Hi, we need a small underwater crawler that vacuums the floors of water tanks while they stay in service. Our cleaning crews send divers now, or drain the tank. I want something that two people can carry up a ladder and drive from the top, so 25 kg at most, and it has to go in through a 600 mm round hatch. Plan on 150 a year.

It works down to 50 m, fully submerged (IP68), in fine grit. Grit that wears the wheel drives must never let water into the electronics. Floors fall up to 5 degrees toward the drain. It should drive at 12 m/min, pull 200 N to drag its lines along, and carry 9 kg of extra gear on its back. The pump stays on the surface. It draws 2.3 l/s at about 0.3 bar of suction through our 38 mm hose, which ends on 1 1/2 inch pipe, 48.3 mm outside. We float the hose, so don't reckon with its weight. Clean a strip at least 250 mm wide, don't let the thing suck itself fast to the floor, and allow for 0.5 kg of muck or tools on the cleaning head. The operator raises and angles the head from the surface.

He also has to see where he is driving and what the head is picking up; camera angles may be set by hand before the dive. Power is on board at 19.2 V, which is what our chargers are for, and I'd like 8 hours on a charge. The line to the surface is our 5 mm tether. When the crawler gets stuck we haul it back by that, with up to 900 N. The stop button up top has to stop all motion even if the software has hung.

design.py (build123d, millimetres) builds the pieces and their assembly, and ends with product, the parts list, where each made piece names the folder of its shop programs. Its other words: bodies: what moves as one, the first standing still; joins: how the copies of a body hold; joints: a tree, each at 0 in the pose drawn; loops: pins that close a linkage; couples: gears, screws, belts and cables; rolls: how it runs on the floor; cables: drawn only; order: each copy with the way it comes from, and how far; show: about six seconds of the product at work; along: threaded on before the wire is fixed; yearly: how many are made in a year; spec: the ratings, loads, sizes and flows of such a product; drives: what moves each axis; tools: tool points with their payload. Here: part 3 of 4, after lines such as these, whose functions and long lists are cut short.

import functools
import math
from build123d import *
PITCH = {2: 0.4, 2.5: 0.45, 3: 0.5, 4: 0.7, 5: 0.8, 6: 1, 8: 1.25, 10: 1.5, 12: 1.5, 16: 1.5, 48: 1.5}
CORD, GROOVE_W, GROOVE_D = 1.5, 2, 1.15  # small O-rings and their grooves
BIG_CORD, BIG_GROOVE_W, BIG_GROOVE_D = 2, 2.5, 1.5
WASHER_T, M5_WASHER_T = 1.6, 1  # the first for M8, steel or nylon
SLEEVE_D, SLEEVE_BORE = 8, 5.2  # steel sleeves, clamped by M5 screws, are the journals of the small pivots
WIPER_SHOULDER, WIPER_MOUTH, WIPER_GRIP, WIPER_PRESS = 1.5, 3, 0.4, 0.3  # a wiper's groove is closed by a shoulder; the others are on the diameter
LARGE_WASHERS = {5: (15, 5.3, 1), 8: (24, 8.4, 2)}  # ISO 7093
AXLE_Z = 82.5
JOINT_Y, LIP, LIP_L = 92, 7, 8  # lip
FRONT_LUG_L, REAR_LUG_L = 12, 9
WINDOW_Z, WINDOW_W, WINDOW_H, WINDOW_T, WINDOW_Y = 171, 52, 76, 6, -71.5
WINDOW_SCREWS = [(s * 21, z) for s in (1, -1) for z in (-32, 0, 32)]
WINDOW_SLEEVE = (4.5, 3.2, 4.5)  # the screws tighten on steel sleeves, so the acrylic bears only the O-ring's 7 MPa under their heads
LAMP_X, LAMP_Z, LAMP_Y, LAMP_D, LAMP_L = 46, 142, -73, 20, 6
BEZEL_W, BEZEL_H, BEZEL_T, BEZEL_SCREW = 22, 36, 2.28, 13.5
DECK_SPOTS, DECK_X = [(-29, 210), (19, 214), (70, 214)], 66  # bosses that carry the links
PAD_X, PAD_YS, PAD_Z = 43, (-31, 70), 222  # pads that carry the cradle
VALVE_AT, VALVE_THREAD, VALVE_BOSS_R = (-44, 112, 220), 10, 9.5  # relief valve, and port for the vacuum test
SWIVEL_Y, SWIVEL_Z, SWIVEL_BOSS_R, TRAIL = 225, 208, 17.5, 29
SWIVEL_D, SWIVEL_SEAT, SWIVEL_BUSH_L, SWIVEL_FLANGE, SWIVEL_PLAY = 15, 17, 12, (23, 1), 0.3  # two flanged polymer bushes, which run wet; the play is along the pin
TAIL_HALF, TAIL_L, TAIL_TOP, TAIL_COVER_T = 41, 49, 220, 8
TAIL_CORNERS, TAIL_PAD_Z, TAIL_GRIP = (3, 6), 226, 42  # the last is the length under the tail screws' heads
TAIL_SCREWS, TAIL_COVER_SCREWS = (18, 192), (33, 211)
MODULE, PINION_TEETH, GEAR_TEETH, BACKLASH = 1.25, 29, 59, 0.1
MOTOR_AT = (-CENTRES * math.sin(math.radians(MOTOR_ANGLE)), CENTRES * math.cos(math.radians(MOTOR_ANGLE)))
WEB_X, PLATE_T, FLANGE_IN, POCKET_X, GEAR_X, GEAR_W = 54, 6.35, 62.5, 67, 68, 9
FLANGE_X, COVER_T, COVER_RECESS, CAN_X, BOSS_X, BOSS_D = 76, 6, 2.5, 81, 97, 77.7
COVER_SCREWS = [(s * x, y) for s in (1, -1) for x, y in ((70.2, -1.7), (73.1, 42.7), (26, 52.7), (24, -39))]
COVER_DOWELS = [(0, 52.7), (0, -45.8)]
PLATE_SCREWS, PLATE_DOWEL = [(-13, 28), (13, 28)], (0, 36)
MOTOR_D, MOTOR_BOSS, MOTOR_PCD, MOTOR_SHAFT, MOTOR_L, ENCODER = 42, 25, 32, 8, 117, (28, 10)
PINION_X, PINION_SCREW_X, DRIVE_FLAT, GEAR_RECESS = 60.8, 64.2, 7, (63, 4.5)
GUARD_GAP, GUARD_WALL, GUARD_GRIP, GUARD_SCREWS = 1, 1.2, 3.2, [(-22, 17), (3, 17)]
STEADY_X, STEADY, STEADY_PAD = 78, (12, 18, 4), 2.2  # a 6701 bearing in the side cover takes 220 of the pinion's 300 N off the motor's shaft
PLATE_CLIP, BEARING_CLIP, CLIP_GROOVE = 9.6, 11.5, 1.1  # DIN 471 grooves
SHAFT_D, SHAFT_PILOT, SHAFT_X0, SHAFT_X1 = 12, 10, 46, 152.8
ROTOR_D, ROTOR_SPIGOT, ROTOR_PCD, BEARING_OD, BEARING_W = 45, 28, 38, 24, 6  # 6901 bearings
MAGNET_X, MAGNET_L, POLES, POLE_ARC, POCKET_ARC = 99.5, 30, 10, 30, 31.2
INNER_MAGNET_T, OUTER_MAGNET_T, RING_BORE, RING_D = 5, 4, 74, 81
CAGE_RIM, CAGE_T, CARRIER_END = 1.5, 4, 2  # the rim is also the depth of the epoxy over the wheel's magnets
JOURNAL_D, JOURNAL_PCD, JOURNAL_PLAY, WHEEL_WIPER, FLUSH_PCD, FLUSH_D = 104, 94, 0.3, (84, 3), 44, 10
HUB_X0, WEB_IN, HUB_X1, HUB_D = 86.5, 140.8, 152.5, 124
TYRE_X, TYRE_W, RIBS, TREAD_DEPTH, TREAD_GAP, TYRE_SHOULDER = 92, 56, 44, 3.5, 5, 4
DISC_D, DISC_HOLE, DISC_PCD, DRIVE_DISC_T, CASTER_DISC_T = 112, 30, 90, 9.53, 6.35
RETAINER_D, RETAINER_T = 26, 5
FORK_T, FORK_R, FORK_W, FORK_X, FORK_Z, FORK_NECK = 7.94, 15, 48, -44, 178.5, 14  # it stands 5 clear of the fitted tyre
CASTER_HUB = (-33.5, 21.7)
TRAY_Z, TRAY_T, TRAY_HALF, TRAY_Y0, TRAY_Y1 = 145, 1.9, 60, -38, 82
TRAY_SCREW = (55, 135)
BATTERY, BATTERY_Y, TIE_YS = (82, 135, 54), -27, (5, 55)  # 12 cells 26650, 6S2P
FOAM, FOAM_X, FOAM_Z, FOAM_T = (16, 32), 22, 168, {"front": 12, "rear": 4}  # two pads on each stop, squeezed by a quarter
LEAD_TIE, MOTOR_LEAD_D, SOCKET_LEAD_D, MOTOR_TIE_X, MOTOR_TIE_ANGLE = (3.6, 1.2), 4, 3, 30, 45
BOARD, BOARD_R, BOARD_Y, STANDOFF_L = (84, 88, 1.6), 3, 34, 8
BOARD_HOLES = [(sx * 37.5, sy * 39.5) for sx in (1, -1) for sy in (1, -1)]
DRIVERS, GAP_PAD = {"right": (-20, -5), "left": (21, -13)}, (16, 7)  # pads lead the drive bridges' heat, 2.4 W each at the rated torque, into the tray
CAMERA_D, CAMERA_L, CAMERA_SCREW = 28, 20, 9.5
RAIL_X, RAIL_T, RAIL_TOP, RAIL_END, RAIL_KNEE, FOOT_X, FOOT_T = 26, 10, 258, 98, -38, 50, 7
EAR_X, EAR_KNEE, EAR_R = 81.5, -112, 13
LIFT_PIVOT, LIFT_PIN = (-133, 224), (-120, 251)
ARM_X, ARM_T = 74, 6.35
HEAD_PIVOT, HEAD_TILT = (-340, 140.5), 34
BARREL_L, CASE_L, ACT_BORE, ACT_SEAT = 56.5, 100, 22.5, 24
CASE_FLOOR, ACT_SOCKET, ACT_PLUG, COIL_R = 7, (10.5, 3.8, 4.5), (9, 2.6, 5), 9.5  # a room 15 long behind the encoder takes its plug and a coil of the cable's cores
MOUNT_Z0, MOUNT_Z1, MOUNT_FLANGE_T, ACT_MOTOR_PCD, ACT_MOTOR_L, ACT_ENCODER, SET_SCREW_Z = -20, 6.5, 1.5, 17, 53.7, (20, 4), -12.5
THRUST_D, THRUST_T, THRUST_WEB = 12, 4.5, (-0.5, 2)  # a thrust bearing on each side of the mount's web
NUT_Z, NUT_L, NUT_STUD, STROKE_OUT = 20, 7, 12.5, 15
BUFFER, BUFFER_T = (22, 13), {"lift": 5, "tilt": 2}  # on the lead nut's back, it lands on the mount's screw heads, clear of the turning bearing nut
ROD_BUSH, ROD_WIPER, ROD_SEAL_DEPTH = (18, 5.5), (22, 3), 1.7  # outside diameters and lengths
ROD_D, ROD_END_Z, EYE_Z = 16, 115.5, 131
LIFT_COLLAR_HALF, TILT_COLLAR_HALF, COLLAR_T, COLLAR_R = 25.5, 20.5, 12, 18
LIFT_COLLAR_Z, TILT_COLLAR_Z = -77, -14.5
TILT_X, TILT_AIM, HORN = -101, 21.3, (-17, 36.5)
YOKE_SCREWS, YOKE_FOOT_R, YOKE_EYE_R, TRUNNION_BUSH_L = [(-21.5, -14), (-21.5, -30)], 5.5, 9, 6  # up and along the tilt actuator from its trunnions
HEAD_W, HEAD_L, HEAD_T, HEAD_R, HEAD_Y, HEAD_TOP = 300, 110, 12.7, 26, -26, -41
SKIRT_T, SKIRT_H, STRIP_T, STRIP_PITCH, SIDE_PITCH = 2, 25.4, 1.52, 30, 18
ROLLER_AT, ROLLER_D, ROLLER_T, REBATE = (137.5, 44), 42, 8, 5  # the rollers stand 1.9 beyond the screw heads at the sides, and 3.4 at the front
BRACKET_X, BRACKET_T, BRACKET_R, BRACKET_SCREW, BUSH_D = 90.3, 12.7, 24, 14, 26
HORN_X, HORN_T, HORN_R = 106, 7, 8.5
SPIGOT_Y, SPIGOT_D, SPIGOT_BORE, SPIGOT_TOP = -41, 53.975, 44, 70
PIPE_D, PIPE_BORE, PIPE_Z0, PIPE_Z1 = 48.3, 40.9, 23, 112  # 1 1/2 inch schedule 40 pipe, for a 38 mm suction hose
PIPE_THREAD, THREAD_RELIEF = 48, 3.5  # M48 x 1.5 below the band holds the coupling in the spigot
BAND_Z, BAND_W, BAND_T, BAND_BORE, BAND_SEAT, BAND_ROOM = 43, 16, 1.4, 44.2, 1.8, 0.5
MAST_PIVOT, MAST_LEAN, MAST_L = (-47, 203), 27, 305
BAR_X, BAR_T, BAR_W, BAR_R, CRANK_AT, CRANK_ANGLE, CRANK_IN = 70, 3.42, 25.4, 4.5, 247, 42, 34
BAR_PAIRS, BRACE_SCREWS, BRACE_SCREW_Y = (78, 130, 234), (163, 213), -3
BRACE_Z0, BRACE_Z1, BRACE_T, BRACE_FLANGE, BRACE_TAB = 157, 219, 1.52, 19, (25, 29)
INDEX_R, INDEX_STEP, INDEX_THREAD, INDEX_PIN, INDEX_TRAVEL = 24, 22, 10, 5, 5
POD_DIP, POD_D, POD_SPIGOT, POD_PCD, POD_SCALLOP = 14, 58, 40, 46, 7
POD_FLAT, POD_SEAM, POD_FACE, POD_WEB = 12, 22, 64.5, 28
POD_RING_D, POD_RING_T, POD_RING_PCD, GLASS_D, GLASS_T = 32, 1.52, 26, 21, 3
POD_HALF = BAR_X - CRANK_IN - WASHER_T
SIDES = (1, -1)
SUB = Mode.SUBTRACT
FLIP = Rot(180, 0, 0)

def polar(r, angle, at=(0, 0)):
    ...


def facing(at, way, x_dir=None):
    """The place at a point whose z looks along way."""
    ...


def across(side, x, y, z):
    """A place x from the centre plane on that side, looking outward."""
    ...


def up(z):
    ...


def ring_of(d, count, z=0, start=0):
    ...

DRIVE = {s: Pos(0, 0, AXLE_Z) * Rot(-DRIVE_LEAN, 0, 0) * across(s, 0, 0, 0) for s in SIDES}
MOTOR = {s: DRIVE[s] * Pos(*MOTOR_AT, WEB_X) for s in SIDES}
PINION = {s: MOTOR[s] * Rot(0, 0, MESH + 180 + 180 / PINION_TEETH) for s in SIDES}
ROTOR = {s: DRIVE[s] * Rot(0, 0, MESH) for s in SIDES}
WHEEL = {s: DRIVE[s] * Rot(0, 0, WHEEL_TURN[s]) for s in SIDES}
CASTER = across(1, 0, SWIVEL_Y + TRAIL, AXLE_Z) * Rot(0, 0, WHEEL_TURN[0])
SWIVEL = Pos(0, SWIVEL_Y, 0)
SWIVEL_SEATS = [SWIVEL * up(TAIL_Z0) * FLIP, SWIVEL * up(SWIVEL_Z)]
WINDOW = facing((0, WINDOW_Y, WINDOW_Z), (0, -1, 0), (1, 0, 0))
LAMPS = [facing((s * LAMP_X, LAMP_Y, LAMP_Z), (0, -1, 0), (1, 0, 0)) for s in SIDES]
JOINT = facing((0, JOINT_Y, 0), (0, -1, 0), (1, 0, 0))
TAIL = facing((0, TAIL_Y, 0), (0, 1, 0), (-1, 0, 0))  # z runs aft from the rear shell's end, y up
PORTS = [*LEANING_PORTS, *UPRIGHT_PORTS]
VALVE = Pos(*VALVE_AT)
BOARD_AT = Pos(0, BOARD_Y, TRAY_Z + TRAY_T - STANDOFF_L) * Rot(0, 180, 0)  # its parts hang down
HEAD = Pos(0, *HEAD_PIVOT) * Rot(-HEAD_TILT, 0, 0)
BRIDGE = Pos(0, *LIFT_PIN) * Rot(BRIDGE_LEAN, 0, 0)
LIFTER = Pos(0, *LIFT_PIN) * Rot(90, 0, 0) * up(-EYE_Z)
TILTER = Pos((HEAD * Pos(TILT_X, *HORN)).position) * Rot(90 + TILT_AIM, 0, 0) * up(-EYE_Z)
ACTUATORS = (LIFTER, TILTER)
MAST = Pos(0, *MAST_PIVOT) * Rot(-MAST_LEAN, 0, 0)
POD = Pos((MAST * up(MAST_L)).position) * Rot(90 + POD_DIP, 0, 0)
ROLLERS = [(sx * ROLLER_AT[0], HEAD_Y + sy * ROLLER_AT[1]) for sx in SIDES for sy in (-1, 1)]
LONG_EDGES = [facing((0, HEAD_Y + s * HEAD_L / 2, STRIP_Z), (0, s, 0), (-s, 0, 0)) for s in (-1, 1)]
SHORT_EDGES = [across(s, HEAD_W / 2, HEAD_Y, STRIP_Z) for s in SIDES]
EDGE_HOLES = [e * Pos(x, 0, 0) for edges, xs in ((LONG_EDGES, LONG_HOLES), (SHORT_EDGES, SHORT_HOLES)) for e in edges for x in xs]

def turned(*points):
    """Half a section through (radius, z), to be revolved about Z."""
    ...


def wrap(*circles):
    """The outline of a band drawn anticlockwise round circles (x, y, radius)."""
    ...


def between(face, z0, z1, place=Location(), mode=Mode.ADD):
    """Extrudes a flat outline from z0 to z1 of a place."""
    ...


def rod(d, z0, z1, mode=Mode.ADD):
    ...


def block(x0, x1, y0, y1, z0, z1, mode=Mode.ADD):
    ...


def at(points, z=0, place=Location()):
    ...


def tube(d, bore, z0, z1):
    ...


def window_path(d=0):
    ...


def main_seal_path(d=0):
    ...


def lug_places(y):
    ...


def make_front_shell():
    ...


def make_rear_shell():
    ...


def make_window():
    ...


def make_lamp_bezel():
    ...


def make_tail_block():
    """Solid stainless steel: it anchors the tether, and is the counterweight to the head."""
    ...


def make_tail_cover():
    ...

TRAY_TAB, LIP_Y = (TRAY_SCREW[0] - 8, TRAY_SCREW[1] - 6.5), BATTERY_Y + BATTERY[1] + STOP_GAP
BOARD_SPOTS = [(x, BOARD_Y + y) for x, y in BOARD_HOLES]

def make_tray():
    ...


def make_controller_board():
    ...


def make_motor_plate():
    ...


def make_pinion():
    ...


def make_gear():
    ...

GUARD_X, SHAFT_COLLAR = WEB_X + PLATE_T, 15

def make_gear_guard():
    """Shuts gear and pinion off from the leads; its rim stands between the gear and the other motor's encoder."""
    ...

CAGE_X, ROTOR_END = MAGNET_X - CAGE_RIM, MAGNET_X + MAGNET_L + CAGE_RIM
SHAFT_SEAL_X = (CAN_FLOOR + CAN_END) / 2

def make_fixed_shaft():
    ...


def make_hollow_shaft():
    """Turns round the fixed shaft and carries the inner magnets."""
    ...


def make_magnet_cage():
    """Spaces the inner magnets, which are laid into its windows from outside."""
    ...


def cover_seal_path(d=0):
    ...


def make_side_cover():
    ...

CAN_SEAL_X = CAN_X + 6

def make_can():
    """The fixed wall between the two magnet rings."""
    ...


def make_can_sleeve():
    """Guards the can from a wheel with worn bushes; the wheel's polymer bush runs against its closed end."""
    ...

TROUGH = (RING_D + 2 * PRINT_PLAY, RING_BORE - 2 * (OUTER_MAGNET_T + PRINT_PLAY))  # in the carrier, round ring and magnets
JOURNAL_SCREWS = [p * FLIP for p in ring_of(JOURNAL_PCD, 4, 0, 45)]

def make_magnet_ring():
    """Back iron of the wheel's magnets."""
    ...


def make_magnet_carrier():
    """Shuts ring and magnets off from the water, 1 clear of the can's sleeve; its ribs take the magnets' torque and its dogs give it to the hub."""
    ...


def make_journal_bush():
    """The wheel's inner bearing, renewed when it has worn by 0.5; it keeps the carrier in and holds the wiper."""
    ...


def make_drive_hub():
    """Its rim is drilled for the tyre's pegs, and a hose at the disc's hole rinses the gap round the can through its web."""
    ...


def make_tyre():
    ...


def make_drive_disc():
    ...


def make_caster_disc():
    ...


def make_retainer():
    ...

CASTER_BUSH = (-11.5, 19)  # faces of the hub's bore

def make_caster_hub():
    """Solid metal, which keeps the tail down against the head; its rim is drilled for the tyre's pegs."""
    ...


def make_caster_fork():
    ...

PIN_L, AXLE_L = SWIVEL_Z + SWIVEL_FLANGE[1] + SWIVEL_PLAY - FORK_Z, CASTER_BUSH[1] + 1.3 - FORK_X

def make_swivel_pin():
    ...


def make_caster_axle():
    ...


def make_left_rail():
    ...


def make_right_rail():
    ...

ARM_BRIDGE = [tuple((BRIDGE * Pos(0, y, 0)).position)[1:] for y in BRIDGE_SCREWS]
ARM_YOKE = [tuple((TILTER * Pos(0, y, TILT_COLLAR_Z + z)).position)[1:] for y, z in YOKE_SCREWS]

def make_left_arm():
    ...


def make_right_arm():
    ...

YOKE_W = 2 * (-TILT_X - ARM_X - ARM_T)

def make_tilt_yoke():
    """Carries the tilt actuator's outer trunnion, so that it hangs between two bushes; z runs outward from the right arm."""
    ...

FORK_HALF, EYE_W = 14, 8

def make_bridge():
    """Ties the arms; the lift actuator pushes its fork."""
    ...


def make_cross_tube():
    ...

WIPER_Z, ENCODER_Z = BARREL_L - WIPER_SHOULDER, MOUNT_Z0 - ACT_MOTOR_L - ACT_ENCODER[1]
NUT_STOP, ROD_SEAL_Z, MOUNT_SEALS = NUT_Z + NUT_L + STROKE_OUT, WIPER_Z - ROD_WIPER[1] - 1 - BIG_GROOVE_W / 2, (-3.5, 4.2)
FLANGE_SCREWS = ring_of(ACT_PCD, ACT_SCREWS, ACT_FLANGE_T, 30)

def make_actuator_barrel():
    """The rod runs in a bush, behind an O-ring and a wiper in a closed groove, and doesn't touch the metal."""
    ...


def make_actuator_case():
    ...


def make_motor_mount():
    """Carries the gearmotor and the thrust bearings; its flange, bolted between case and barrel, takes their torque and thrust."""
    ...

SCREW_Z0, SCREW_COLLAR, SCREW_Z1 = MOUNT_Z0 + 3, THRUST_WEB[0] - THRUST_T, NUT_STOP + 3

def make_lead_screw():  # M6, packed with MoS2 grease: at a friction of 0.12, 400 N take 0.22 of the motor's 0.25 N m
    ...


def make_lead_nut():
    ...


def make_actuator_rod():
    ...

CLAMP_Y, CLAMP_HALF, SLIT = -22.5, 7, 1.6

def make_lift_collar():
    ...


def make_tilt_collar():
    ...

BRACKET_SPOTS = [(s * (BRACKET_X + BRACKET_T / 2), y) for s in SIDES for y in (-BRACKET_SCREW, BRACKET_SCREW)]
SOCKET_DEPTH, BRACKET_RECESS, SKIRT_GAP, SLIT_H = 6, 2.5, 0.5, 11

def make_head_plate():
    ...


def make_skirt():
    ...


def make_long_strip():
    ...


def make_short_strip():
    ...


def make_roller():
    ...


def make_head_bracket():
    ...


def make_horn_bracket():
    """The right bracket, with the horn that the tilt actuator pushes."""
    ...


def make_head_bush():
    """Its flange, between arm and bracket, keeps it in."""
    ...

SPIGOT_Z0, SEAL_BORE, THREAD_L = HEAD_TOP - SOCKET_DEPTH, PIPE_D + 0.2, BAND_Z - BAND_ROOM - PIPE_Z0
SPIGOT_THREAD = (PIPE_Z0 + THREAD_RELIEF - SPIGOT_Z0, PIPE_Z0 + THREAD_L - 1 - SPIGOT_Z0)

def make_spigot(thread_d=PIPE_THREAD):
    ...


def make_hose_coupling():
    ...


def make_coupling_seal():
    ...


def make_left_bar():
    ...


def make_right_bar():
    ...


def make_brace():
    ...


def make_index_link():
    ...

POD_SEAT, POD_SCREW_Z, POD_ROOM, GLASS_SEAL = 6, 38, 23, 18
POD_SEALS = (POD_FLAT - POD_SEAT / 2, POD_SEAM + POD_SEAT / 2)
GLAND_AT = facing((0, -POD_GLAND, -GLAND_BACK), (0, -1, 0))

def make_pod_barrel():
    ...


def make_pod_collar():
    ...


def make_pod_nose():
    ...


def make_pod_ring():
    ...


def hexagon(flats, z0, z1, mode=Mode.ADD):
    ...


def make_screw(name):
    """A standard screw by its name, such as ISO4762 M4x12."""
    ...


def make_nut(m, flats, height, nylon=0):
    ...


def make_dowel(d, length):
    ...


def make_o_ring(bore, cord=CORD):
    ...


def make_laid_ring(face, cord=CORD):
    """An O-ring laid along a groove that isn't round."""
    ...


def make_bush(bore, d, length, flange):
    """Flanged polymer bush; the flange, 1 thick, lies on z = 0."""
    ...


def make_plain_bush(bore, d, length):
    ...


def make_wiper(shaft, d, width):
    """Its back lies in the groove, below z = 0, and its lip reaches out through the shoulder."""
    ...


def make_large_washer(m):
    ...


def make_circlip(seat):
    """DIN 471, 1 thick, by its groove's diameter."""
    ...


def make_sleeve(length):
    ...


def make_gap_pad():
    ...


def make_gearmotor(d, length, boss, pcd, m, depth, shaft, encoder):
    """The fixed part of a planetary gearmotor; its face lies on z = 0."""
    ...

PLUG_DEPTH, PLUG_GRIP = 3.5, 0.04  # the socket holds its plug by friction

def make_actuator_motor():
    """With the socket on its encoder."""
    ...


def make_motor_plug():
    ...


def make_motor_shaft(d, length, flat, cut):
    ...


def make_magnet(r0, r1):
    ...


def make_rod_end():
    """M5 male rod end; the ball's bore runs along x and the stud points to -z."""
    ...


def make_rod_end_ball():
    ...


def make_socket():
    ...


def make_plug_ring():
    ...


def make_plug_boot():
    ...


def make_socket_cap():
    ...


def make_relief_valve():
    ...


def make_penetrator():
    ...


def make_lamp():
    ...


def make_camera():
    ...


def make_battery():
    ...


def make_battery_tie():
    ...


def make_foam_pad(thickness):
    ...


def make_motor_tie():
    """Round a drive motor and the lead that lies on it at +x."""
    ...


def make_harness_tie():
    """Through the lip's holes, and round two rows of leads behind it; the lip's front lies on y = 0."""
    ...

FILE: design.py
def make_leak_probe():
    with BuildPart() as probe:
        block(-6, 6, -10, 10, 0, 3)
    return probe.part


def make_rope_eye():
    """Swaged eye of the handle; its pad lies on z = 0 and the rope leaves along +y."""
    with BuildPart() as eye:
        between(wrap((0, 0, 5), (0, 12, 3.5)), 0, 3)
        with Locations(facing((0, 0, 1.5), (0, 1, 0))):
            rod(7, 10, 37)
        rod(4.3, 0, 3, SUB)
    return eye.part


def make_index_body():
    with BuildPart() as body:
        rod(INDEX_THREAD, -BAR_T, 0)
        hexagon(12, 0, 3)
        rod(INDEX_PIN + 0.06, -BAR_T, 3, SUB)
    return body.part


def make_index_plunger():
    tip = DECK_X + 0.3 - BAR_X - BAR_T
    with BuildPart() as plunger:
        revolve(turned((0, tip), (INDEX_PIN / 2 - 0.4, tip), (INDEX_PIN / 2, tip + 0.4), (INDEX_PIN / 2, 3), (6, 3), (6, 10.5), (5.5, 11), (0, 11)), Axis.Z)
    return plunger.part


def make_glass():
    with BuildPart() as glass:
        rod(GLASS_D, 0, GLASS_T)
    return glass.part


# ================================================================ assembly
DECK = up(TRAY_Z + TRAY_T)
BODY_CAMERA = facing((0, TRAY_Y0, WINDOW_Z), (0, -1, 0), (1, 0, 0))
PROBE = DRIVE[1] * facing((20.7, -12.7, 0), (*polar(1, 106.2), 0), (*polar(1, 16.2), 0))  # on the lowest wall
CHARGE_PORT, *PLUGGED = PORTS
AXLES = [DRIVE[s] for s in SIDES]
BEARINGS = [DRIVE[s] * up(x) for s in SIDES for x in (GEAR_X, ROTOR_END - BEARING_W)]
CASTER_AXLE = across(1, FORK_X, SWIVEL_Y + TRAIL, AXLE_Z)
RETAINERS = [*[axle * up(SHAFT_X1) for axle in AXLES], CASTER_AXLE * up(AXLE_L)]
SWIVEL_TOP, RAIL_SEATS = SWIVEL * up(FORK_Z + PIN_L), [Pos(s * PAD_X, y, PAD_Z + FOOT_T) for s in SIDES for y in PAD_YS]
FRONT_PADS, REAR_PADS = ([facing((s * FOAM_X, y, FOAM_Z), (0, look, 0), (1, 0, 0)) for s in SIDES] for y, look in ((TRAY_Y0 + TRAY_T, 1), (LIP_Y, -1)))
MOTOR_TIES = [DRIVE[s] * Pos(*MOTOR_AT, z) * Rot(0, 0, MOTOR_TIE_ANGLE) for s, z in ((1, -MOTOR_TIE_X), (-1, -MOTOR_TIE_X), (1, MOTOR_TIE_X))]  # the third holds the left lamp's lead
PLUG_Z = ENCODER_Z - ACT_SOCKET[2] + PLUG_DEPTH - ACT_PLUG[2]
STEADIES = [MOTOR[s] * up(STEADY_X - WEB_X) for s in SIDES]
COLLARS = [LIFTER * up(LIFT_COLLAR_Z), TILTER * up(TILT_COLLAR_Z)]
LIFT_STUBS, TILT_STUBS = ([collar * across(s, half, 0, 0) for s in SIDES] for collar, half in zip(COLLARS, (LIFT_COLLAR_HALF, TILT_COLLAR_HALF)))
YOKE = COLLARS[1] * facing((YOKE_W / 2, 0, 0), (-1, 0, 0), (0, 0, 1))
LIFT_STUB_L, TILT_STUB_L, PIVOT_L = RAIL_T + 1, HORN_T, 8
STUB_ENDS = [*[p * up(LIFT_STUB_L) for p in LIFT_STUBS], *[p * up(TILT_STUB_L) for p in TILT_STUBS]]
THRUSTS = [p for a in ACTUATORS for p in (a * up(THRUST_WEB[0]) * FLIP, a * up(THRUST_WEB[1]))]  # each looks away from the web
TILT_PIN = HEAD * across(-1, HORN_X, *HORN)
BRACKETS = [HEAD * across(s, BRACKET_X, 0, 0) for s in SIDES]
SLEEVES, SLEEVE_L = at(ROLLERS, HEAD_TOP - REBATE, HEAD), ROLLER_T + 0.5
INTAKE = HEAD * Pos(0, SPIGOT_Y, 0)
MAST_HINGES = [across(s, BAR_X, *MAST_PIVOT) for s in SIDES]
POD_HINGES = [POD * across(s, POD_HALF + WASHER_T, 0, 0) for s in SIDES]
BRACE_BOLTS = [MAST * across(s, BAR_X, BRACE_SCREW_Y, z) for s in SIDES for z in BRACE_SCREWS]
INDEX = MAST * across(1, BAR_X + BAR_T, 0, INDEX_R)
ROPE_EYES = [across(s, DECK_X + BAR_T, *DECK_SPOTS[2]) for s in SIDES]
PENETRATORS = [*[a * up(-CASE_L) * FLIP for a in ACTUATORS], POD * GLAND_AT]
NORTHS, SOUTHS = ([WHEEL[s] * Rot(0, 0, 360 * k / POLES) * up(MAGNET_X) for s in SIDES for k in range(first, POLES, 2)] for first in (0, 1))  # the pole that looks outward
WAVE_T, ACT_FLAT = 0.5, 3.5

SCREWS = {
    "Shell screw": "ISO4762 M5x16", "Window screw": "ISO7380 M3x10", "Bezel screw": "ISO10642 M2.5x6", "Tail screw": "ISO4762 M5x50", "Tail cover screw": "ISO4762 M5x55",
    "Tray screw": "ISO4762 M4x10", "Board screw": "ISO7045 M3x6", "Camera screw": "ISO7045 M3x6", "Pod camera screw": "ISO7045 M3x8",
    "Motor screw": "ISO7380 M4x12", "Plate screw": "ISO4762 M5x16", "Pinion set screw": "ISO4026 M4x6", "Gear screw": "ISO10642 M4x12", "Cover screw": "ISO7380 M4x12", "Guard screw": "ISO4762 M3x8",
    "Drive disc screw": "ISO10642 M4x20", "Caster disc screw": "ISO10642 M4x16", "Retainer screw": "ISO10642 M6x16", "Fork screw": "ISO10642 M8x20", "Swivel bolt": "ISO4017 M8x16",
    "Rail screw": "ISO7380 M5x16", "Pivot screw": "ISO7046 M5x25", "Bridge screw": "ISO7046 M4x16", "Lift pin": "ISO4762 M5x35", "Tilt pin": "ISO7045 M5x25",
    "Flange screw": "ISO4762 M2.5x8", "Mount screw": "ISO4762 M2.5x30", "Coupling set screw": "ISO4026 M3x3", "Collar screw": "ISO4762 M4x14",
    "Lift trunnion screw": "ISO7380 M5x20", "Tilt trunnion screw": "ISO7380 M5x14", "Quadrant screw": "ISO10642 M4x12",
    "Strip screw": "ISO7045 M4x12", "Roller screw": "ISO7380 M5x16", "Bracket screw": "ISO7380 M4x20", "Journal screw": "ISO10642 M3x20", "Yoke screw": "ISO10642 M4x20",
    "Brace screw": "ISO7045 M4x12", "Link screw": "ISO7045 M4x12", "Handle screw": "ISO7045 M4x16", "Hinge bolt": "ISO4017 M8x16", "Pod screw": "ISO4762 M3x30", "Ring screw": "ISO7045 M2x6",
}

if __name__ == "__main__":
    screw = {name: make_screw(size) for name, size in SCREWS.items()}
    socket, plug_ring, plug_boot, penetrator = make_socket(), make_plug_ring(), make_plug_boot(), make_penetrator()
    lamp, bezel, camera, tie = make_lamp(), make_lamp_bezel(), make_camera(), make_battery_tie()
    drive_motor = make_gearmotor(MOTOR_D, MOTOR_L, (MOTOR_BOSS, 2.5), MOTOR_PCD, 4, 8, MOTOR_SHAFT, ENCODER)
    drive_shaft = make_motor_shaft(MOTOR_SHAFT, 22, DRIVE_FLAT, 16)
    motor_plate, pinion, gear, fixed_shaft, hollow_shaft = make_motor_plate(), make_pinion(), make_gear(), make_fixed_shaft(), make_hollow_shaft()
    inner_magnet = make_magnet(ROTOR_D / 2 + 0.03, ROTOR_D / 2 + INNER_MAGNET_T)
    outer_magnet = make_magnet(RING_BORE / 2 - OUTER_MAGNET_T, RING_BORE / 2 - 0.03)
    side_cover, cover_seal, can = make_side_cover(), make_laid_ring(cover_seal_path()), make_can()
    magnet_ring, drive_hub, tyre, drive_disc, retainer = make_magnet_ring(), make_drive_hub(), make_tyre(), make_drive_disc(), make_retainer()
    cage, carrier, journal_bush, guard = make_magnet_cage(), make_magnet_carrier(), make_journal_bush(), make_gear_guard()
    wheel_bush, arm_bush = make_bush(SHAFT_D, SHAFT_D + 2, 12, 20), make_bush(SLEEVE_D, SLEEVE_D + 2, 5.5, 15)
    trunnion_bush, rod_bush = make_plain_bush(SLEEVE_D, SLEEVE_D + 2, TRUNNION_BUSH_L), make_plain_bush(ROD_D, *ROD_BUSH)
    barrel, case, mount, lead_screw, lead_nut, ram = make_actuator_barrel(), make_actuator_case(), make_motor_mount(), make_lead_screw(), make_lead_nut(), make_actuator_rod()
    small_motor, small_shaft = make_actuator_motor(), make_motor_shaft(4, 12, ACT_FLAT, 8)
    rod_end, ball, washer5 = make_rod_end(), make_rod_end_ball(), tube(10, 5.3, 0, M5_WASHER_T)
    long_strip, short_strip, roller, head_bush, link, rope_eye = make_long_strip(), make_short_strip(), make_roller(), make_head_bush(), make_index_link(), make_rope_eye()
    nut4, nut5 = make_nut(4, 7, 3.2, 1.8), make_nut(5, 8, 4.7, 1.5)

    assembly = Compound(children=[
        Location() * make_front_shell(),  # Front shell-1
        Location() * make_rear_shell(),  # Rear shell-1
        JOINT * up(-BIG_GROOVE_D / 2) * make_laid_ring(main_seal_path(), BIG_CORD),  # Main seal-1
        *[p * screw["Shell screw"] for p in lug_places(JOINT_Y + REAR_LUG_L)],  # Shell screw
        WINDOW * make_window(),  # Window-1
        WINDOW * up(-GROOVE_D / 2) * make_laid_ring(window_path()),  # Window seal-1
        *[p * tube(*WINDOW_SLEEVE[:2], 0, WINDOW_SLEEVE[2]) for p in at(WINDOW_SCREWS, 0, WINDOW)],  # Window sleeve
        *[p * screw["Window screw"] for p in at(WINDOW_SCREWS, WINDOW_SLEEVE[2], WINDOW)],  # Window screw
        *[p * lamp for p in LAMPS],  # Lamp
        *[p * up(-LAMP_L - GROOVE_D / 2) * make_o_ring(16) for p in LAMPS],  # Lamp seal
        *[p * bezel for p in LAMPS],  # Lamp bezel
        *[p * Pos(0, s * BEZEL_SCREW, BEZEL_T) * screw["Bezel screw"] for p in LAMPS for s in SIDES],  # Bezel screw
        TAIL * make_tail_block(),  # Tail block-1
        *[TAIL * Pos(s * TAIL_SCREWS[0], TAIL_SCREWS[1], TAIL_GRIP) * screw["Tail screw"] for s in SIDES],  # Tail screw
        TAIL * up(TAIL_L) * make_tail_cover(),  # Tail cover-1
        *[TAIL * Pos(s * TAIL_COVER_SCREWS[0], TAIL_COVER_SCREWS[1], 0) * FLIP * screw["Tail cover screw"] for s in SIDES],  # Tail cover screw
        VALVE * make_relief_valve(),  # Relief valve-1
        CHARGE_PORT * socket,  # Charge socket-1
        *[p * socket for p in PLUGGED],  # Socket
        *[p * plug_ring for p in PLUGGED],  # Plug ring
        *[p * plug_boot for p in PLUGGED],  # Plug boot
        CHARGE_PORT * make_socket_cap(),  # Socket cap-1
        up(TRAY_Z) * make_tray(),  # Tray-1
        *[facing((s * TRAY_SCREW[0], TRAY_Y1 + TRAY_T, TRAY_SCREW[1]), (0, 1, 0)) * screw["Tray screw"] for s in SIDES],  # Tray screw
        *[p * FLIP * tube(4.2, 3, 0, STANDOFF_L) for p in at(BOARD_SPOTS, 0, DECK)],  # Standoff
        *[BOARD_AT * Pos(*spot, TRAY_T - STANDOFF_L) * FLIP * make_gap_pad() for spot in DRIVERS.values()],  # Gap pad
        BOARD_AT * make_controller_board(),  # Controller board-1
        *[p * screw["Board screw"] for p in at(BOARD_HOLES, BOARD[2], BOARD_AT)],  # Board screw
        DECK * Pos(0, BATTERY_Y, 0) * make_battery(),  # Battery-1
        *[DECK * Pos(0, y, 0) * tie for y in TIE_YS],  # Battery tie
        *[p * make_foam_pad(FOAM_T["front"]) for p in FRONT_PADS],  # Front pad
        *[p * make_foam_pad(FOAM_T["rear"]) for p in REAR_PADS],  # Rear pad
        Pos(0, LIP_Y, WINDOW_Z) * make_harness_tie(),  # Harness tie-1
        *[p * make_motor_tie() for p in MOTOR_TIES],  # Motor tie
        *[p * camera for p in (BODY_CAMERA, POD * up(POD_WEB))],  # Camera
        *[BODY_CAMERA * p * FLIP * screw["Camera screw"] for p in ring_of(2 * CAMERA_SCREW, 2, -TRAY_T)],  # Camera screw
        PROBE * make_leak_probe(),  # Leak probe-1
        *[MOTOR[s] * drive_motor for s in SIDES],  # Drive motor
        *[PINION[s] * drive_shaft for s in SIDES],  # Drive motor shaft
        *[axle * up(WEB_X) * motor_plate for axle in AXLES],  # Motor plate
        *[MOTOR[s] * p * screw["Motor screw"] for s in SIDES for p in ring_of(MOTOR_PCD, 4, PLATE_T, 45)],  # Motor screw
        *[p * screw["Plate screw"] for axle in AXLES for p in at(PLATE_SCREWS, WEB_X + PLATE_T, axle)],  # Plate screw
        *[axle * Pos(*PLATE_DOWEL, WEB_X - 10) * make_dowel(4, 16) for axle in AXLES],  # Plate dowel
        *[axle * guard for axle in AXLES],  # Gear guard
        *[p * screw["Guard screw"] for axle in AXLES for p in at(GUARD_SCREWS, GUARD_X + GUARD_GRIP, axle)],  # Guard screw
        *[PINION[s] * up(PINION_X - WEB_X) * pinion for s in SIDES],  # Pinion
        *[PINION[s] * across(1, DRIVE_FLAT - MOTOR_SHAFT / 2 + 6, 0, PINION_SCREW_X - WEB_X) * screw["Pinion set screw"] for s in SIDES],  # Pinion set screw
        *[p * tube(14.2, STEADY[0], 0, STEADY[2]) for p in STEADIES],  # Pinion bearing inner
        *[p * tube(STEADY[1], 14.4, 0, STEADY[2]) for p in STEADIES],  # Pinion bearing outer
        *[axle * fixed_shaft for axle in AXLES],  # Fixed shaft
        *[axle * up(WEB_X - 1) * make_circlip(PLATE_CLIP) for axle in AXLES],  # Plate circlip
        *[axle * up(ROTOR_END) * make_circlip(BEARING_CLIP) for axle in AXLES],  # Bearing circlip
        *[p * tube(15.8, SHAFT_D, 0, BEARING_W) for p in BEARINGS],  # Rotor bearing inner
        *[p * tube(BEARING_OD, 16, 0, BEARING_W) for p in BEARINGS],  # Rotor bearing outer
        *[ROTOR[s] * up(GEAR_X) * hollow_shaft for s in SIDES],  # Hollow shaft
        *[ROTOR[s] * up(GEAR_X) * gear for s in SIDES],  # Gear
        *[ROTOR[s] * p * FLIP * screw["Gear screw"] for s in SIDES for p in ring_of(ROTOR_PCD, 4, GEAR_X + GEAR_RECESS[1])],  # Gear screw
        *[WHEEL[s] * up(CAGE_X) * cage for s in SIDES],  # Magnet cage
        *[p * inner_magnet for p in NORTHS],  # Inner magnet
        *[p * inner_magnet for p in SOUTHS],  # Reversed inner magnet
        *[axle * up(FLANGE_X) * side_cover for axle in AXLES],  # Side cover
        *[axle * up(FLANGE_X + GROOVE_D / 2) * cover_seal for axle in AXLES],  # Cover seal
        *[p * screw["Cover screw"] for axle in AXLES for p in at(COVER_SCREWS, FLANGE_X + COVER_T, axle)],  # Cover screw
        *[p * make_dowel(3, 12) for axle in AXLES for p in at(COVER_DOWELS, FLANGE_X - 7, axle)],  # Cover dowel
        *[axle * up(BOSS_X) * make_can_sleeve() for axle in AXLES],  # Can sleeve
        *[axle * up(CAN_X) * can for axle in AXLES],  # Can
        *[axle * up(CAN_SEAL_X) * make_o_ring(62.5, BIG_CORD) for axle in AXLES],  # Can seal
        *[axle * up(SHAFT_SEAL_X) * make_o_ring(11.5) for axle in AXLES],  # Shaft seal
        *[WHEEL[s] * up(HUB_X0) * drive_hub for s in SIDES],  # Drive hub
        *[WHEEL[s] * up(CAGE_X) * carrier for s in SIDES],  # Magnet carrier
        *[WHEEL[s] * up(MAGNET_X) * magnet_ring for s in SIDES],  # Magnet ring
        *[p * outer_magnet for p in NORTHS],  # Outer magnet
        *[p * outer_magnet for p in SOUTHS],  # Reversed outer magnet
        *[WHEEL[s] * up(CAGE_X) * tube(*TROUGH, 0, CAGE_RIM) for s in SIDES],  # Potting
        *[WHEEL[s] * up(HUB_X0) * journal_bush for s in SIDES],  # Journal bush
        *[WHEEL[s] * up(HUB_X0) * p * screw["Journal screw"] for s in SIDES for p in JOURNAL_SCREWS],  # Journal screw
        *[WHEEL[s] * up(HUB_X0 + WIPER_SHOULDER) * FLIP * make_wiper(BOSS_D, *WHEEL_WIPER) for s in SIDES],  # Wheel wiper
        *[p * wheel_bush for p in (*[WHEEL[s] * up(WEB_IN) * FLIP for s in SIDES], CASTER * up(CASTER_BUSH[0]) * FLIP, CASTER * up(CASTER_BUSH[1]))],  # Wheel bush
        *[p * tyre for p in (*[WHEEL[s] * up(TYRE_X) for s in SIDES], CASTER * up(-TYRE_W / 2))],  # Tyre
        *[WHEEL[s] * up(HUB_X1) * drive_disc for s in SIDES],  # Drive disc
        *[WHEEL[s] * p * screw["Drive disc screw"] for s in SIDES for p in ring_of(DISC_PCD, 4, HUB_X1 + DRIVE_DISC_T)],  # Drive disc screw
        *[p * retainer for p in RETAINERS],  # Retainer
        *[p * up(RETAINER_T) * screw["Retainer screw"] for p in RETAINERS],  # Retainer screw
        *[p * make_bush(SWIVEL_D, SWIVEL_SEAT, SWIVEL_BUSH_L, SWIVEL_FLANGE[0]) for p in SWIVEL_SEATS],  # Swivel bush
        SWIVEL_TOP * make_large_washer(8),  # Swivel washer-1
        SWIVEL_TOP * up(LARGE_WASHERS[8][2]) * screw["Swivel bolt"],  # Swivel bolt-1
        SWIVEL * make_caster_fork(),  # Caster fork-1
        SWIVEL * up(FORK_Z) * make_swivel_pin(),  # Swivel pin-1
        CASTER_AXLE * make_caster_axle(),  # Caster axle-1
        *[p * up(-FORK_T) * FLIP * screw["Fork screw"] for p in (SWIVEL * up(FORK_Z), CASTER_AXLE)],  # Fork screw
        CASTER * make_caster_hub(),  # Caster hub-1
        CASTER * up(CASTER_HUB[1]) * make_caster_disc(),  # Caster disc-1
        *[CASTER * p * screw["Caster disc screw"] for p in ring_of(DISC_PCD, 4, CASTER_HUB[1] + CASTER_DISC_T)],  # Caster disc screw
        Location() * make_left_rail(),  # Left rail-1
        Location() * make_right_rail(),  # Right rail-1
        *[p * make_large_washer(5) for p in RAIL_SEATS],  # Rail washer
        *[p * up(M5_WASHER_T) * screw["Rail screw"] for p in RAIL_SEATS],  # Rail screw
        across(1, ARM_X, 0, 0) * make_left_arm(),  # Left arm-1
        across(1, -ARM_X - ARM_T, 0, 0) * make_right_arm(),  # Right arm-1
        *[across(s, ARM_X + ARM_T, *LIFT_PIVOT) * arm_bush for s in SIDES],  # Arm bush
        *[across(s, EAR_X + RAIL_T, *LIFT_PIVOT) * screw["Pivot screw"] for s in SIDES],  # Pivot screw
        *[across(s, EAR_X - PIVOT_L, *LIFT_PIVOT) * make_sleeve(PIVOT_L) for s in SIDES],  # Pivot sleeve
        *[across(s, EAR_X - PIVOT_L, *LIFT_PIVOT) * FLIP * nut5 for s in SIDES],  # Pivot nut
        BRIDGE * make_bridge(),  # Bridge-1
        *[across(s, ARM_X + ARM_T, *spot) * screw["Bridge screw"] for s in SIDES for spot in ARM_BRIDGE],  # Bridge screw
        across(1, 0, *HEAD_PIVOT) * make_cross_tube(),  # Cross tube-1
        YOKE * make_tilt_yoke(),  # Tilt yoke-1
        *[across(1, -ARM_X, *spot) * screw["Yoke screw"] for spot in ARM_YOKE],  # Yoke screw
        *[p * trunnion_bush for p in (YOKE * FLIP, YOKE * up(YOKE_W))],  # Trunnion bush
        across(1, FORK_HALF, *LIFT_PIN) * screw["Lift pin"],  # Lift pin-1
        TILT_PIN * up(HORN_T + M5_WASHER_T) * screw["Tilt pin"],  # Tilt pin-1
        *[p * make_large_washer(5) for p in (TILT_PIN * FLIP, TILT_PIN * up(HORN_T))],  # Horn washer
        *[p * nut5 for p in (across(-1, FORK_HALF, *LIFT_PIN), TILT_PIN * up(-M5_WASHER_T - EYE_W) * FLIP)],  # Pin nut
        *[a * barrel for a in ACTUATORS],  # Actuator barrel
        *[a * case for a in ACTUATORS],  # Actuator case
        *[a * p * screw["Flange screw"] for a in ACTUATORS for p in FLANGE_SCREWS],  # Flange screw
        *[a * mount for a in ACTUATORS],  # Motor mount
        *[a * up(z) * make_o_ring(21.5) for a in ACTUATORS for z in MOUNT_SEALS],  # Mount seal
        *[a * up(MOUNT_Z0) * small_motor for a in ACTUATORS],  # Actuator motor
        *[a * up(MOUNT_Z0) * small_shaft for a in ACTUATORS],  # Actuator motor shaft
        *[a * up(PLUG_Z) * make_motor_plug() for a in ACTUATORS],  # Motor plug
        *[a * p * screw["Mount screw"] for a in ACTUATORS for p in ring_of(ACT_MOTOR_PCD, 4, MOUNT_Z1, 45)],  # Mount screw
        *[p * tube(THRUST_D, 6.2, 0, THRUST_T - 1.3) for p in THRUSTS],  # Thrust bearing seat
        *[p * tube(THRUST_D - 0.2, 6, THRUST_T - 1.25, THRUST_T) for p in THRUSTS],  # Thrust bearing runner
        *[a * lead_screw for a in ACTUATORS],  # Lead screw
        *[a * up(MOUNT_Z1) * make_nut(6, 10, 3) for a in ACTUATORS],  # Bearing nut
        *[a * across(1, ACT_FLAT + 1, 0, SET_SCREW_Z) * screw["Coupling set screw"] for a in ACTUATORS],  # Coupling set screw
        *[a * up(NUT_Z) * lead_nut for a in ACTUATORS],  # Lead nut
        *[a * up(NUT_Z + NUT_L) * ram for a in ACTUATORS],  # Actuator rod
        LIFTER * up(NUT_Z) * tube(*BUFFER, -BUFFER_T["lift"], 0),  # Lift buffer-1
        TILTER * up(NUT_Z) * tube(*BUFFER, -BUFFER_T["tilt"], 0),  # Tilt buffer-1
        *[a * up(NUT_STOP) * rod_bush for a in ACTUATORS],  # Rod bush
        *[a * up(ROD_SEAL_Z) * make_o_ring(15.5, BIG_CORD) for a in ACTUATORS],  # Rod seal
        *[a * up(WIPER_Z) * make_wiper(ROD_D, *ROD_WIPER) for a in ACTUATORS],  # Rod wiper
        *[a * up(ROD_END_Z) * make_nut(5, 8, 2.5) for a in ACTUATORS],  # Jam nut
        *[a * up(EYE_Z) * rod_end for a in ACTUATORS],  # Rod end
        *[a * up(EYE_Z) * ball for a in ACTUATORS],  # Rod end ball
        *[p * penetrator for p in PENETRATORS],  # Penetrator
        COLLARS[0] * make_lift_collar(),  # Lift collar-1
        COLLARS[1] * make_tilt_collar(),  # Tilt collar-1
        *[p * across(1, CLAMP_HALF, CLAMP_Y, 0) * screw["Collar screw"] for p in COLLARS],  # Collar screw
        *[p * make_sleeve(LIFT_STUB_L) for p in LIFT_STUBS],  # Lift sleeve
        *[p * make_sleeve(TILT_STUB_L) for p in (*TILT_STUBS, TILT_PIN)],  # Tilt sleeve
        *[p * washer5 for p in STUB_ENDS],  # Trunnion washer
        *[p * up(M5_WASHER_T) * screw["Lift trunnion screw"] for p in STUB_ENDS[:2]],  # Lift trunnion screw
        *[p * up(M5_WASHER_T) * screw["Tilt trunnion screw"] for p in STUB_ENDS[2:]],  # Tilt trunnion screw
        HEAD * make_head_plate(),  # Head plate-1
        HEAD * make_skirt(),  # Skirt-1
        *[HEAD * p * up(SKIRT_T) * long_strip for p in LONG_EDGES],  # Long strip
        *[HEAD * p * up(SKIRT_T) * short_strip for p in SHORT_EDGES],  # Short strip
        *[HEAD * p * up(SKIRT_T + STRIP_T) * screw["Strip screw"] for p in EDGE_HOLES],  # Strip screw
        *[p * up((SLEEVE_L - ROLLER_T) / 2) * roller for p in SLEEVES],  # Roller
        *[p * make_sleeve(SLEEVE_L) for p in SLEEVES],  # Roller sleeve
        *[p * up(SLEEVE_L) * screw["Roller screw"] for p in SLEEVES],  # Roller screw
        BRACKETS[0] * make_head_bracket(),  # Head bracket-1
        BRACKETS[1] * make_horn_bracket(),  # Horn bracket-1
        *[p * head_bush for p in BRACKETS],  # Head bush
        *[p * FLIP * screw["Bracket screw"] for p in at(BRACKET_SPOTS, HEAD_TOP - HEAD_T + BRACKET_RECESS, HEAD)],  # Bracket screw
        INTAKE * up(SPIGOT_Z0) * make_spigot(),  # Spigot-1
        INTAKE * up(PIPE_Z0) * make_hose_coupling(),  # Hose coupling-1
        INTAKE * up(BAND_Z) * make_coupling_seal(),  # Coupling seal-1
        MAST * make_left_bar(),  # Left bar-1
        MAST * make_right_bar(),  # Right bar-1
        MAST * make_brace(),  # Brace-1
        *[p * up(BAR_T) * screw["Brace screw"] for p in BRACE_BOLTS],  # Brace screw
        *[p * up(-BRACE_T) * FLIP * nut4 for p in BRACE_BOLTS],  # Brace nut
        *[p * up(-WASHER_T) * tube(16, 8.4, 0, WASHER_T) for p in MAST_HINGES + POD_HINGES],  # Friction washer
        *[p * up(BAR_T) * tube(16, 8.4, 0, WAVE_T) for p in MAST_HINGES + POD_HINGES],  # Wave washer
        *[p * up(BAR_T + WAVE_T) * tube(21, 8.4, 0, WASHER_T) for p in MAST_HINGES + POD_HINGES],  # Hinge washer
        *[p * up(BAR_T + WAVE_T + WASHER_T) * screw["Hinge bolt"] for p in MAST_HINGES + POD_HINGES],  # Hinge bolt
        *[across(1, x, 0, 0) * link for x in (DECK_X, -DECK_X - BAR_T)],  # Index link
        *[across(s, DECK_X + BAR_T, *DECK_SPOTS[1]) * screw["Link screw"] for s in SIDES],  # Link screw
        across(1, DECK_X + BAR_T, *DECK_SPOTS[0]) * screw["Quadrant screw"],  # Quadrant screw-1
        *[p * rope_eye for p in ROPE_EYES],  # Handle eye
        *[p * up(3) * screw["Handle screw"] for p in ROPE_EYES],  # Handle screw
        INDEX * make_index_body(),  # Index body-1
        INDEX * make_index_plunger(),  # Index plunger-1
        POD * make_pod_barrel(),  # Pod barrel-1
        POD * make_pod_collar(),  # Pod collar-1
        POD * make_pod_nose(),  # Pod nose-1
        *[POD * up(z) * make_o_ring(37.5) for z in POD_SEALS],  # Pod seal
        *[POD * p * screw["Pod screw"] for p in ring_of(POD_PCD, 4, POD_SCREW_Z)],  # Pod screw
        *[POD * p * FLIP * screw["Pod camera screw"] for p in ring_of(2 * CAMERA_SCREW, 2, POD_WEB - 3)],  # Pod camera screw
        POD * up(POD_FACE - GLASS_T) * make_glass(),  # Pod glass-1
        POD * up(POD_FACE - GLASS_T - GROOVE_D / 2) * make_o_ring(GLASS_SEAL - CORD),  # Glass seal-1
        POD * up(POD_FACE) * make_pod_ring(),  # Pod ring-1
        *[POD * p * screw["Ring screw"] for p in ring_of(POD_RING_PCD, 4, POD_FACE + POD_RING_T)],  # Ring screw
    ])


# ================================================================ product
X, Y, Z = (1, 0, 0), (0, 1, 0), (0, 0, 1)


def spot(place, x=0, y=0, z=0):
    return [round(v, 3) for v in (place * Pos(x, y, z)).position]


def way(place, sign=1):
    return [round(sign * v, 6) for v in Plane(place).z_dir]


def lot(name, count=1, k=0):
    """The k-th lot of count copies."""
    return [f"{name}-{k * count + i + 1}" for i in range(count)]


def lots(k, *names, **counts):
    """The k-th copy of each name, and the k-th lot of each counted piece."""
    return [c for name, count in {**dict.fromkeys(names, 1), **counts}.items() for c in lot(name.replace("_", " "), count, k)]


def put(copies, direction=None, travel=30):
    step = {"put": [copies] if isinstance(copies, str) else copies}
    return {**step, "from": list(direction), "travel": travel} if direction else step


def made(name, material, finish, **more):
    return {name: {"folder": name.lower().replace(" ", "_"), "material": material, "finish": finish, **more}}


def unit(name, material, finish, grams=None, **more):
    return {"bought": name, "material": material, "finish": finish, **({"grams": grams} if grams else {}), **more}


def thread(male, d, pitch, z0, z1, place=Location()):
    return {"male": male, "d": d, "pitch": pitch, "from": spot(place, z=z0), "to": spot(place, z=z1)}

def threads(places, m, depth, pitch=None):
    return [thread(False, m, pitch or PITCH[m], 0, -depth, p) for p in places]


def hinge(name, on, moves, place, axis=X, **more):
    return {"name": name, "type": "hinge", "on": on, "moves": moves, "at": spot(place), "axis": list(axis), **more}


def cable(d, finish, *runs):
    """A cable through runs (body, point, point, ...), heading from each point's neighbour to the next."""
    stops = [(body, Vector(*p)) for body, *points in runs for p in points]
    heading = lambda k: (stops[min(k + 1, len(stops) - 1)][1] - stops[max(k - 1, 0)][1]).normalized()
    return {"d": d, "finish": finish, "through": [[body, [round(v, 1) for v in p], [round(v, 3) for v in heading(k)]] for k, (body, p) in enumerate(stops)]}


def leaving(place, z, run=10):
    """Two points on a place's axis, where a cable leaves a fitting."""
    return spot(place, z=z), spot(place, z=z + run)


# The shells need the T6 temper: 165 MPa of yield against 79 at 50 m of water. Between casting and milling they go out to a heat treater (540 C, quench, 155 C),
CAST, ALLOY, SHEET, STEEL, POM = "aluminium A356", "aluminium 6061-T6", "aluminium 5052-H32", "stainless steel 316", "acetal (POM)"
PAINTED, BLACK, BLACK_POM, BRIGHT, RUBBER = "#151517 paint", "#151517 anodised", "#121213 plastic", "stainless steel", "black rubber"
DRIVE_MOTOR = "planetary gear motor 42 mm, 24 V 2.8 A, 60 rpm, 5 N m, with 28 mm Hall encoder"
ACT_MOTOR = "planetary gear motor 22 mm, 12 V 0.45 A, 90 rpm, 0.25 N m, with 20 mm Hall encoder and 6-pole socket"
ROD_END, PLUG, INDEX_UNIT = "rod end M5 male, stainless", "underwater cable plug, 8 poles, 10 A, with coding key, moulded on", "mini index plunger for thin walls, M10x1, hardened pin 5, with spring"
STEADY_UNIT, THRUST_UNIT = "ball bearing 6701-2Z, 12x18x4", "thrust ball bearing F6-12M, 6x12x4.5"
INNER_ARC, OUTER_ARC = "arc magnet N52 55x45x30, 30 degrees, {} pole outside", "arc magnet N52 74x66x30, 30 degrees, epoxy coated, {} pole outside"
ACTS, WHEELS = ("lift", "tilt"), ("left", "right")
GEARING = GEAR_TEETH / PINION_TEETH

PIECES = {
    **made("Front shell", CAST, PAINTED), **made("Rear shell", CAST, PAINTED), **made("Window", "acrylic", "clear"), **made("Lamp bezel", STEEL, BRIGHT),
    **made("Tail block", STEEL, PAINTED), **made("Tail cover", ALLOY, BLACK), **made("Tray", SHEET, "aluminium"), **made("Controller board", "FR4", "green plastic"),
    **made("Motor plate", ALLOY, "aluminium"), **made("Pinion", "steel C45", "steel"), **made("Gear", "steel C45", "steel"), **made("Fixed shaft", STEEL, BRIGHT),
    **made("Hollow shaft", "steel C45", "blackened steel"), **made("Side cover", ALLOY, BLACK), **made("Can", POM, BLACK_POM), **made("Can sleeve", STEEL, BRIGHT), **made("Magnet ring", "stainless steel 430", BRIGHT),
    **made("Drive hub", POM, BLACK_POM), **made("Tyre", "rubber NR", RUBBER), **made("Drive disc", STEEL, BRIGHT), **made("Retainer", ALLOY, BLACK),
    **made("Caster fork", STEEL, PAINTED), **made("Swivel pin", STEEL, BRIGHT), **made("Caster axle", STEEL, BRIGHT), **made("Caster hub", ALLOY, BLACK), **made("Caster disc", STEEL, BRIGHT),
    **made("Left rail", ALLOY, BLACK), **made("Right rail", ALLOY, BLACK), **made("Left arm", ALLOY, BLACK), **made("Right arm", ALLOY, BLACK), **made("Bridge", ALLOY, BLACK),
    **made("Cross tube", ALLOY, BLACK), **made("Actuator barrel", ALLOY, BLACK), **made("Actuator case", ALLOY, BLACK), **made("Motor mount", ALLOY, BLACK),
    **made("Lead screw", "stainless steel 303", BRIGHT, threads=[thread(True, 6, 1, SCREW_Z1, MOUNT_Z1)]),
    **made("Lead nut", "phosphor bronze", "bronze", threads=[thread(False, 6, 1, 0, NUT_L + NUT_STUD), thread(True, 10, 1.5, NUT_L + NUT_STUD, NUT_L + 2.5)]),
    **made("Actuator rod", ALLOY, BLACK, threads=[thread(False, 10, 1.5, 0, NUT_STUD + 2.5)]), **made("Lift collar", ALLOY, BLACK), **made("Tilt collar", ALLOY, BLACK),
    **made("Head plate", "PC", "clear"), **made("Skirt", "rubber EPDM", RUBBER), **made("Long strip", STEEL, BRIGHT), **made("Short strip", STEEL, BRIGHT),
    **made("Roller", POM, "#e6d5a0 plastic"), **made("Head bracket", "PC", "clear"), **made("Horn bracket", "PC", "clear"), **made("Head bush", POM, BLACK_POM),
    **made("Spigot", "PVC", "clear", threads=[thread(False, PIPE_THREAD, PITCH[PIPE_THREAD], *SPIGOT_THREAD[::-1])]),
    **made("Hose coupling", "PVC", "#7d848a plastic", threads=[thread(True, PIPE_THREAD, PITCH[PIPE_THREAD], 0, THREAD_L)]),
    **made("Left bar", STEEL, BRIGHT), **made("Right bar", STEEL, BRIGHT), **made("Brace", STEEL, BRIGHT), **made("Index link", STEEL, BRIGHT),
    **made("Pod barrel", ALLOY, BLACK), **made("Pod collar", ALLOY, BLACK), **made("Pod nose", ALLOY, BLACK), **made("Pod ring", STEEL, BRIGHT),
    **made("Magnet cage", "PA12", "#2a2a2c plastic"), **made("Magnet carrier", "PA12", "#2a2a2c plastic"), **made("Journal bush", POM, BLACK_POM), **made("Tilt yoke", ALLOY, BLACK),
    **made("Gear guard", "PA12", "#2a2a2c plastic"), **made("Coupling seal", "silicone", "#c8321e plastic"),
    **{name: {"bought": size, "material": STEEL, "finish": BRIGHT} for name, size in {
        **SCREWS, "Plate dowel": "ISO2338 4x16", "Cover dowel": "ISO2338 3x12", "Standoff": "STANDOFF M3x8", "Trunnion washer": "ISO7089 M5",
        "Wave washer": "DIN137 M8", "Pivot nut": "ISO7040 M5", "Pin nut": "ISO7040 M5", "Brace nut": "ISO10511 M4", "Bearing nut": "ISO4035 M6", "Jam nut": "ISO4035 M5"}.items()},
    "Hinge washer": unit("washer BS 4320 form C M8, 21x1.6", STEEL, BRIGHT),
    **{f"{name} washer": unit(f"large washer ISO 7093 M{m}", STEEL, BRIGHT) for name, m in {"Horn": 5, "Rail": 5, "Swivel": 8}.items()},
    **{name: {"bought": SCREWS[name], "material": STEEL, "finish": "blackened steel"} for name in ("Retainer screw", "Yoke screw")},
    "Pivot screw": unit("cross-recessed countersunk screw ISO 7046 M5x25", STEEL, BRIGHT, threads=[thread(True, 5, PITCH[5], -3, -25)]),
    "Bridge screw": unit("cross-recessed countersunk screw ISO 7046 M4x16", STEEL, BRIGHT, threads=[thread(True, 4, PITCH[4], -3, -16)]),
    **{name: {"bought": size} for name, size in {
        "Lamp seal": "ORING 16x1.5", "Can seal": "ORING 62.5x2", "Shaft seal": "ORING 11.5x1.5", "Mount seal": "ORING 21.5x1.5", "Rod seal": "ORING 15.5x2", "Pod seal": "ORING 37.5x1.5",
        "Glass seal": "ORING 16.5x1.5", "Friction washer": "NYLON M8", "Rotor bearing inner": "BEARING 6901", "Rotor bearing outer": "BEARING 6901"}.items()},
    **{name: unit(sold_as, "bearing steel 100Cr6", "steel") for name, sold_as in {
        "Pinion bearing inner": STEADY_UNIT, "Pinion bearing outer": STEADY_UNIT, "Thrust bearing seat": THRUST_UNIT, "Thrust bearing runner": THRUST_UNIT}.items()},
    **{f"{name} sleeve": unit(f"spacer sleeve {SLEEVE_D}x{SLEEVE_BORE}x{length}", STEEL, BRIGHT) for name, length in {"Pivot": PIVOT_L, "Lift": LIFT_STUB_L, "Tilt": TILT_STUB_L, "Roller": SLEEVE_L}.items()},
    "Window sleeve": unit("spacer sleeve {:g}x{:g}x{:g}".format(*WINDOW_SLEEVE), STEEL, BRIGHT),
    "Wheel wiper": unit("snap-in wiper ring 78x84x3/4.5 NBR", "rubber NBR", RUBBER), "Rod wiper": unit("snap-in rod wiper 16x22x3/4.5 NBR", "rubber NBR", RUBBER),
    **{f"{end.title()} pad": unit(f"self-adhesive foam pad {FOAM[0]}x{FOAM[1]}x{t}, firm EPDM", "foam", RUBBER) for end, t in FOAM_T.items()},
    "Motor tie": unit("cable tie 3.6x200", "PA6", "black plastic", flexible=True), "Harness tie": unit("cable tie 3.6x140", "PA6", "black plastic", flexible=True),
    "Motor plug": unit("keyed crimp plug JST ZH, 6 poles, 1 A", "PA6", "white plastic"),
    **{f"{act.title()} buffer": unit(f"polyurethane washer {BUFFER[0]}x{BUFFER[1]}x{t}, 90 Shore A", "TPU", RUBBER) for act, t in BUFFER_T.items()},
    "Potting": unit("epoxy potting resin", "resin", "black plastic"),
    "Main seal": unit("O-ring 134x2 NBR 70", "rubber NBR", RUBBER), "Window seal": unit("O-ring 52x1.5 NBR 70", "rubber NBR", RUBBER), "Cover seal": unit("O-ring 122x1.5 NBR 70", "rubber NBR", RUBBER),
    "Gap pad": unit("self-adhesive thermal gap pad 16x16x7, 6 W/mK", "silicone", "grey rubber"),
    "Lamp": unit("potted LED lamp 20 mm, 12 V 5 W, 500 lm", "aluminium", "chrome", 6),
    "Camera": unit("colour camera 1/3 inch, 700 lines, 12 V 1 W", "aluminium", "black plastic", 25, threads=threads([p * FLIP for p in ring_of(2 * CAMERA_SCREW, 2)], 3, 6)),
    "Pod glass": unit("glass window 21x3", "glass", "clear"),
    "Battery": unit("LiFePO4 battery 19.2 V 6 Ah with protection board and thermistor", "PVC", "black plastic", 1100),
    "Battery tie": unit("cable tie 4.8x370", "PA6", "black plastic", flexible=True), "Leak probe": unit("leak sensor probe", "FR4", "green plastic", 2),
    **{name: unit(f"underwater bulkhead socket M16, {kind}, with face seal", STEEL, BRIGHT, 30, threads=[thread(True, 16, 1.5, 0, -11), thread(True, 14, 1, 16, 7)])
       for name, kind in (("Socket", "8 poles, 10 A, with coding key"), ("Charge socket", "3 poles, 10 A"))},  # each port's key is set to its own plug's
    "Relief valve": unit("pressure relief valve M10 with O-ring, for underwater housings", "aluminium", "black plastic", 6, threads=[thread(True, VALVE_THREAD, 1.5, 0, -9)]),
    "Plug ring": unit(PLUG, STEEL, BRIGHT, 20, threads=[thread(False, 14, 1, 7, 16)]), "Plug boot": unit(PLUG, "TPU", RUBBER, 12),
    "Socket cap": unit("pressure cap for underwater socket", STEEL, BRIGHT, 25, threads=[thread(False, 14, 1, 7, 16)]),
    "Penetrator": unit("potted cable penetrator M12 with O-ring and boot", "aluminium", "black plastic", 10, threads=[thread(True, 12, 1.5, 0, -7)]),
    "Drive motor": unit(DRIVE_MOTOR, "steel", "zinc steel", 680, threads=threads(ring_of(MOTOR_PCD, 4, 0, 45), 4, 8)), "Drive motor shaft": unit(DRIVE_MOTOR, "steel", "steel"),
    "Actuator motor": unit(ACT_MOTOR, "steel", "zinc steel", 82, threads=threads(ring_of(ACT_MOTOR_PCD, 4, 0, 45), 2.5, 4)), "Actuator motor shaft": unit(ACT_MOTOR, "steel", "steel"),
    "Plate circlip": unit("circlip DIN 471 10x1", "spring steel", "blackened steel", flexible=True), "Bearing circlip": unit("circlip DIN 471 12x1", "spring steel", "blackened steel", flexible=True),
    "Inner magnet": unit(INNER_ARC.format("north"), "steel", "nickel", 14.7), "Reversed inner magnet": unit(INNER_ARC.format("south"), "steel", "nickel", 14.7),
    "Outer magnet": unit(OUTER_ARC.format("north"), "steel", "black plastic", 16.5), "Reversed outer magnet": unit(OUTER_ARC.format("south"), "steel", "black plastic", 16.5),
    **{name: unit(sold_as, POM, "dark grey plastic") for name, sold_as in {
        "Wheel bush": "flanged polymer bush 12x14x12", "Swivel bush": "flanged polymer bush 15x17x12", "Arm bush": "flanged polymer bush 8x10x5.5", "Trunnion bush": "polymer bush 8x10x6", "Rod bush": "polymer bush 16x18x5.5"}.items()},
    "Rod end": unit(ROD_END, STEEL, BRIGHT, 10, threads=[thread(True, 5, 0.8, -13, -33)]), "Rod end ball": unit(ROD_END, STEEL, BRIGHT, 3),
    "Handle eye": unit("swage eye for 3 mm wire rope", STEEL, BRIGHT, 12),
    "Index body": unit(INDEX_UNIT, STEEL, BRIGHT, 4, threads=[thread(True, INDEX_THREAD, 1, 0, -BAR_T)]), "Index plunger": unit(INDEX_UNIT, "stainless steel 420", BRIGHT, 8),
}

BODIES = {"hull": []}
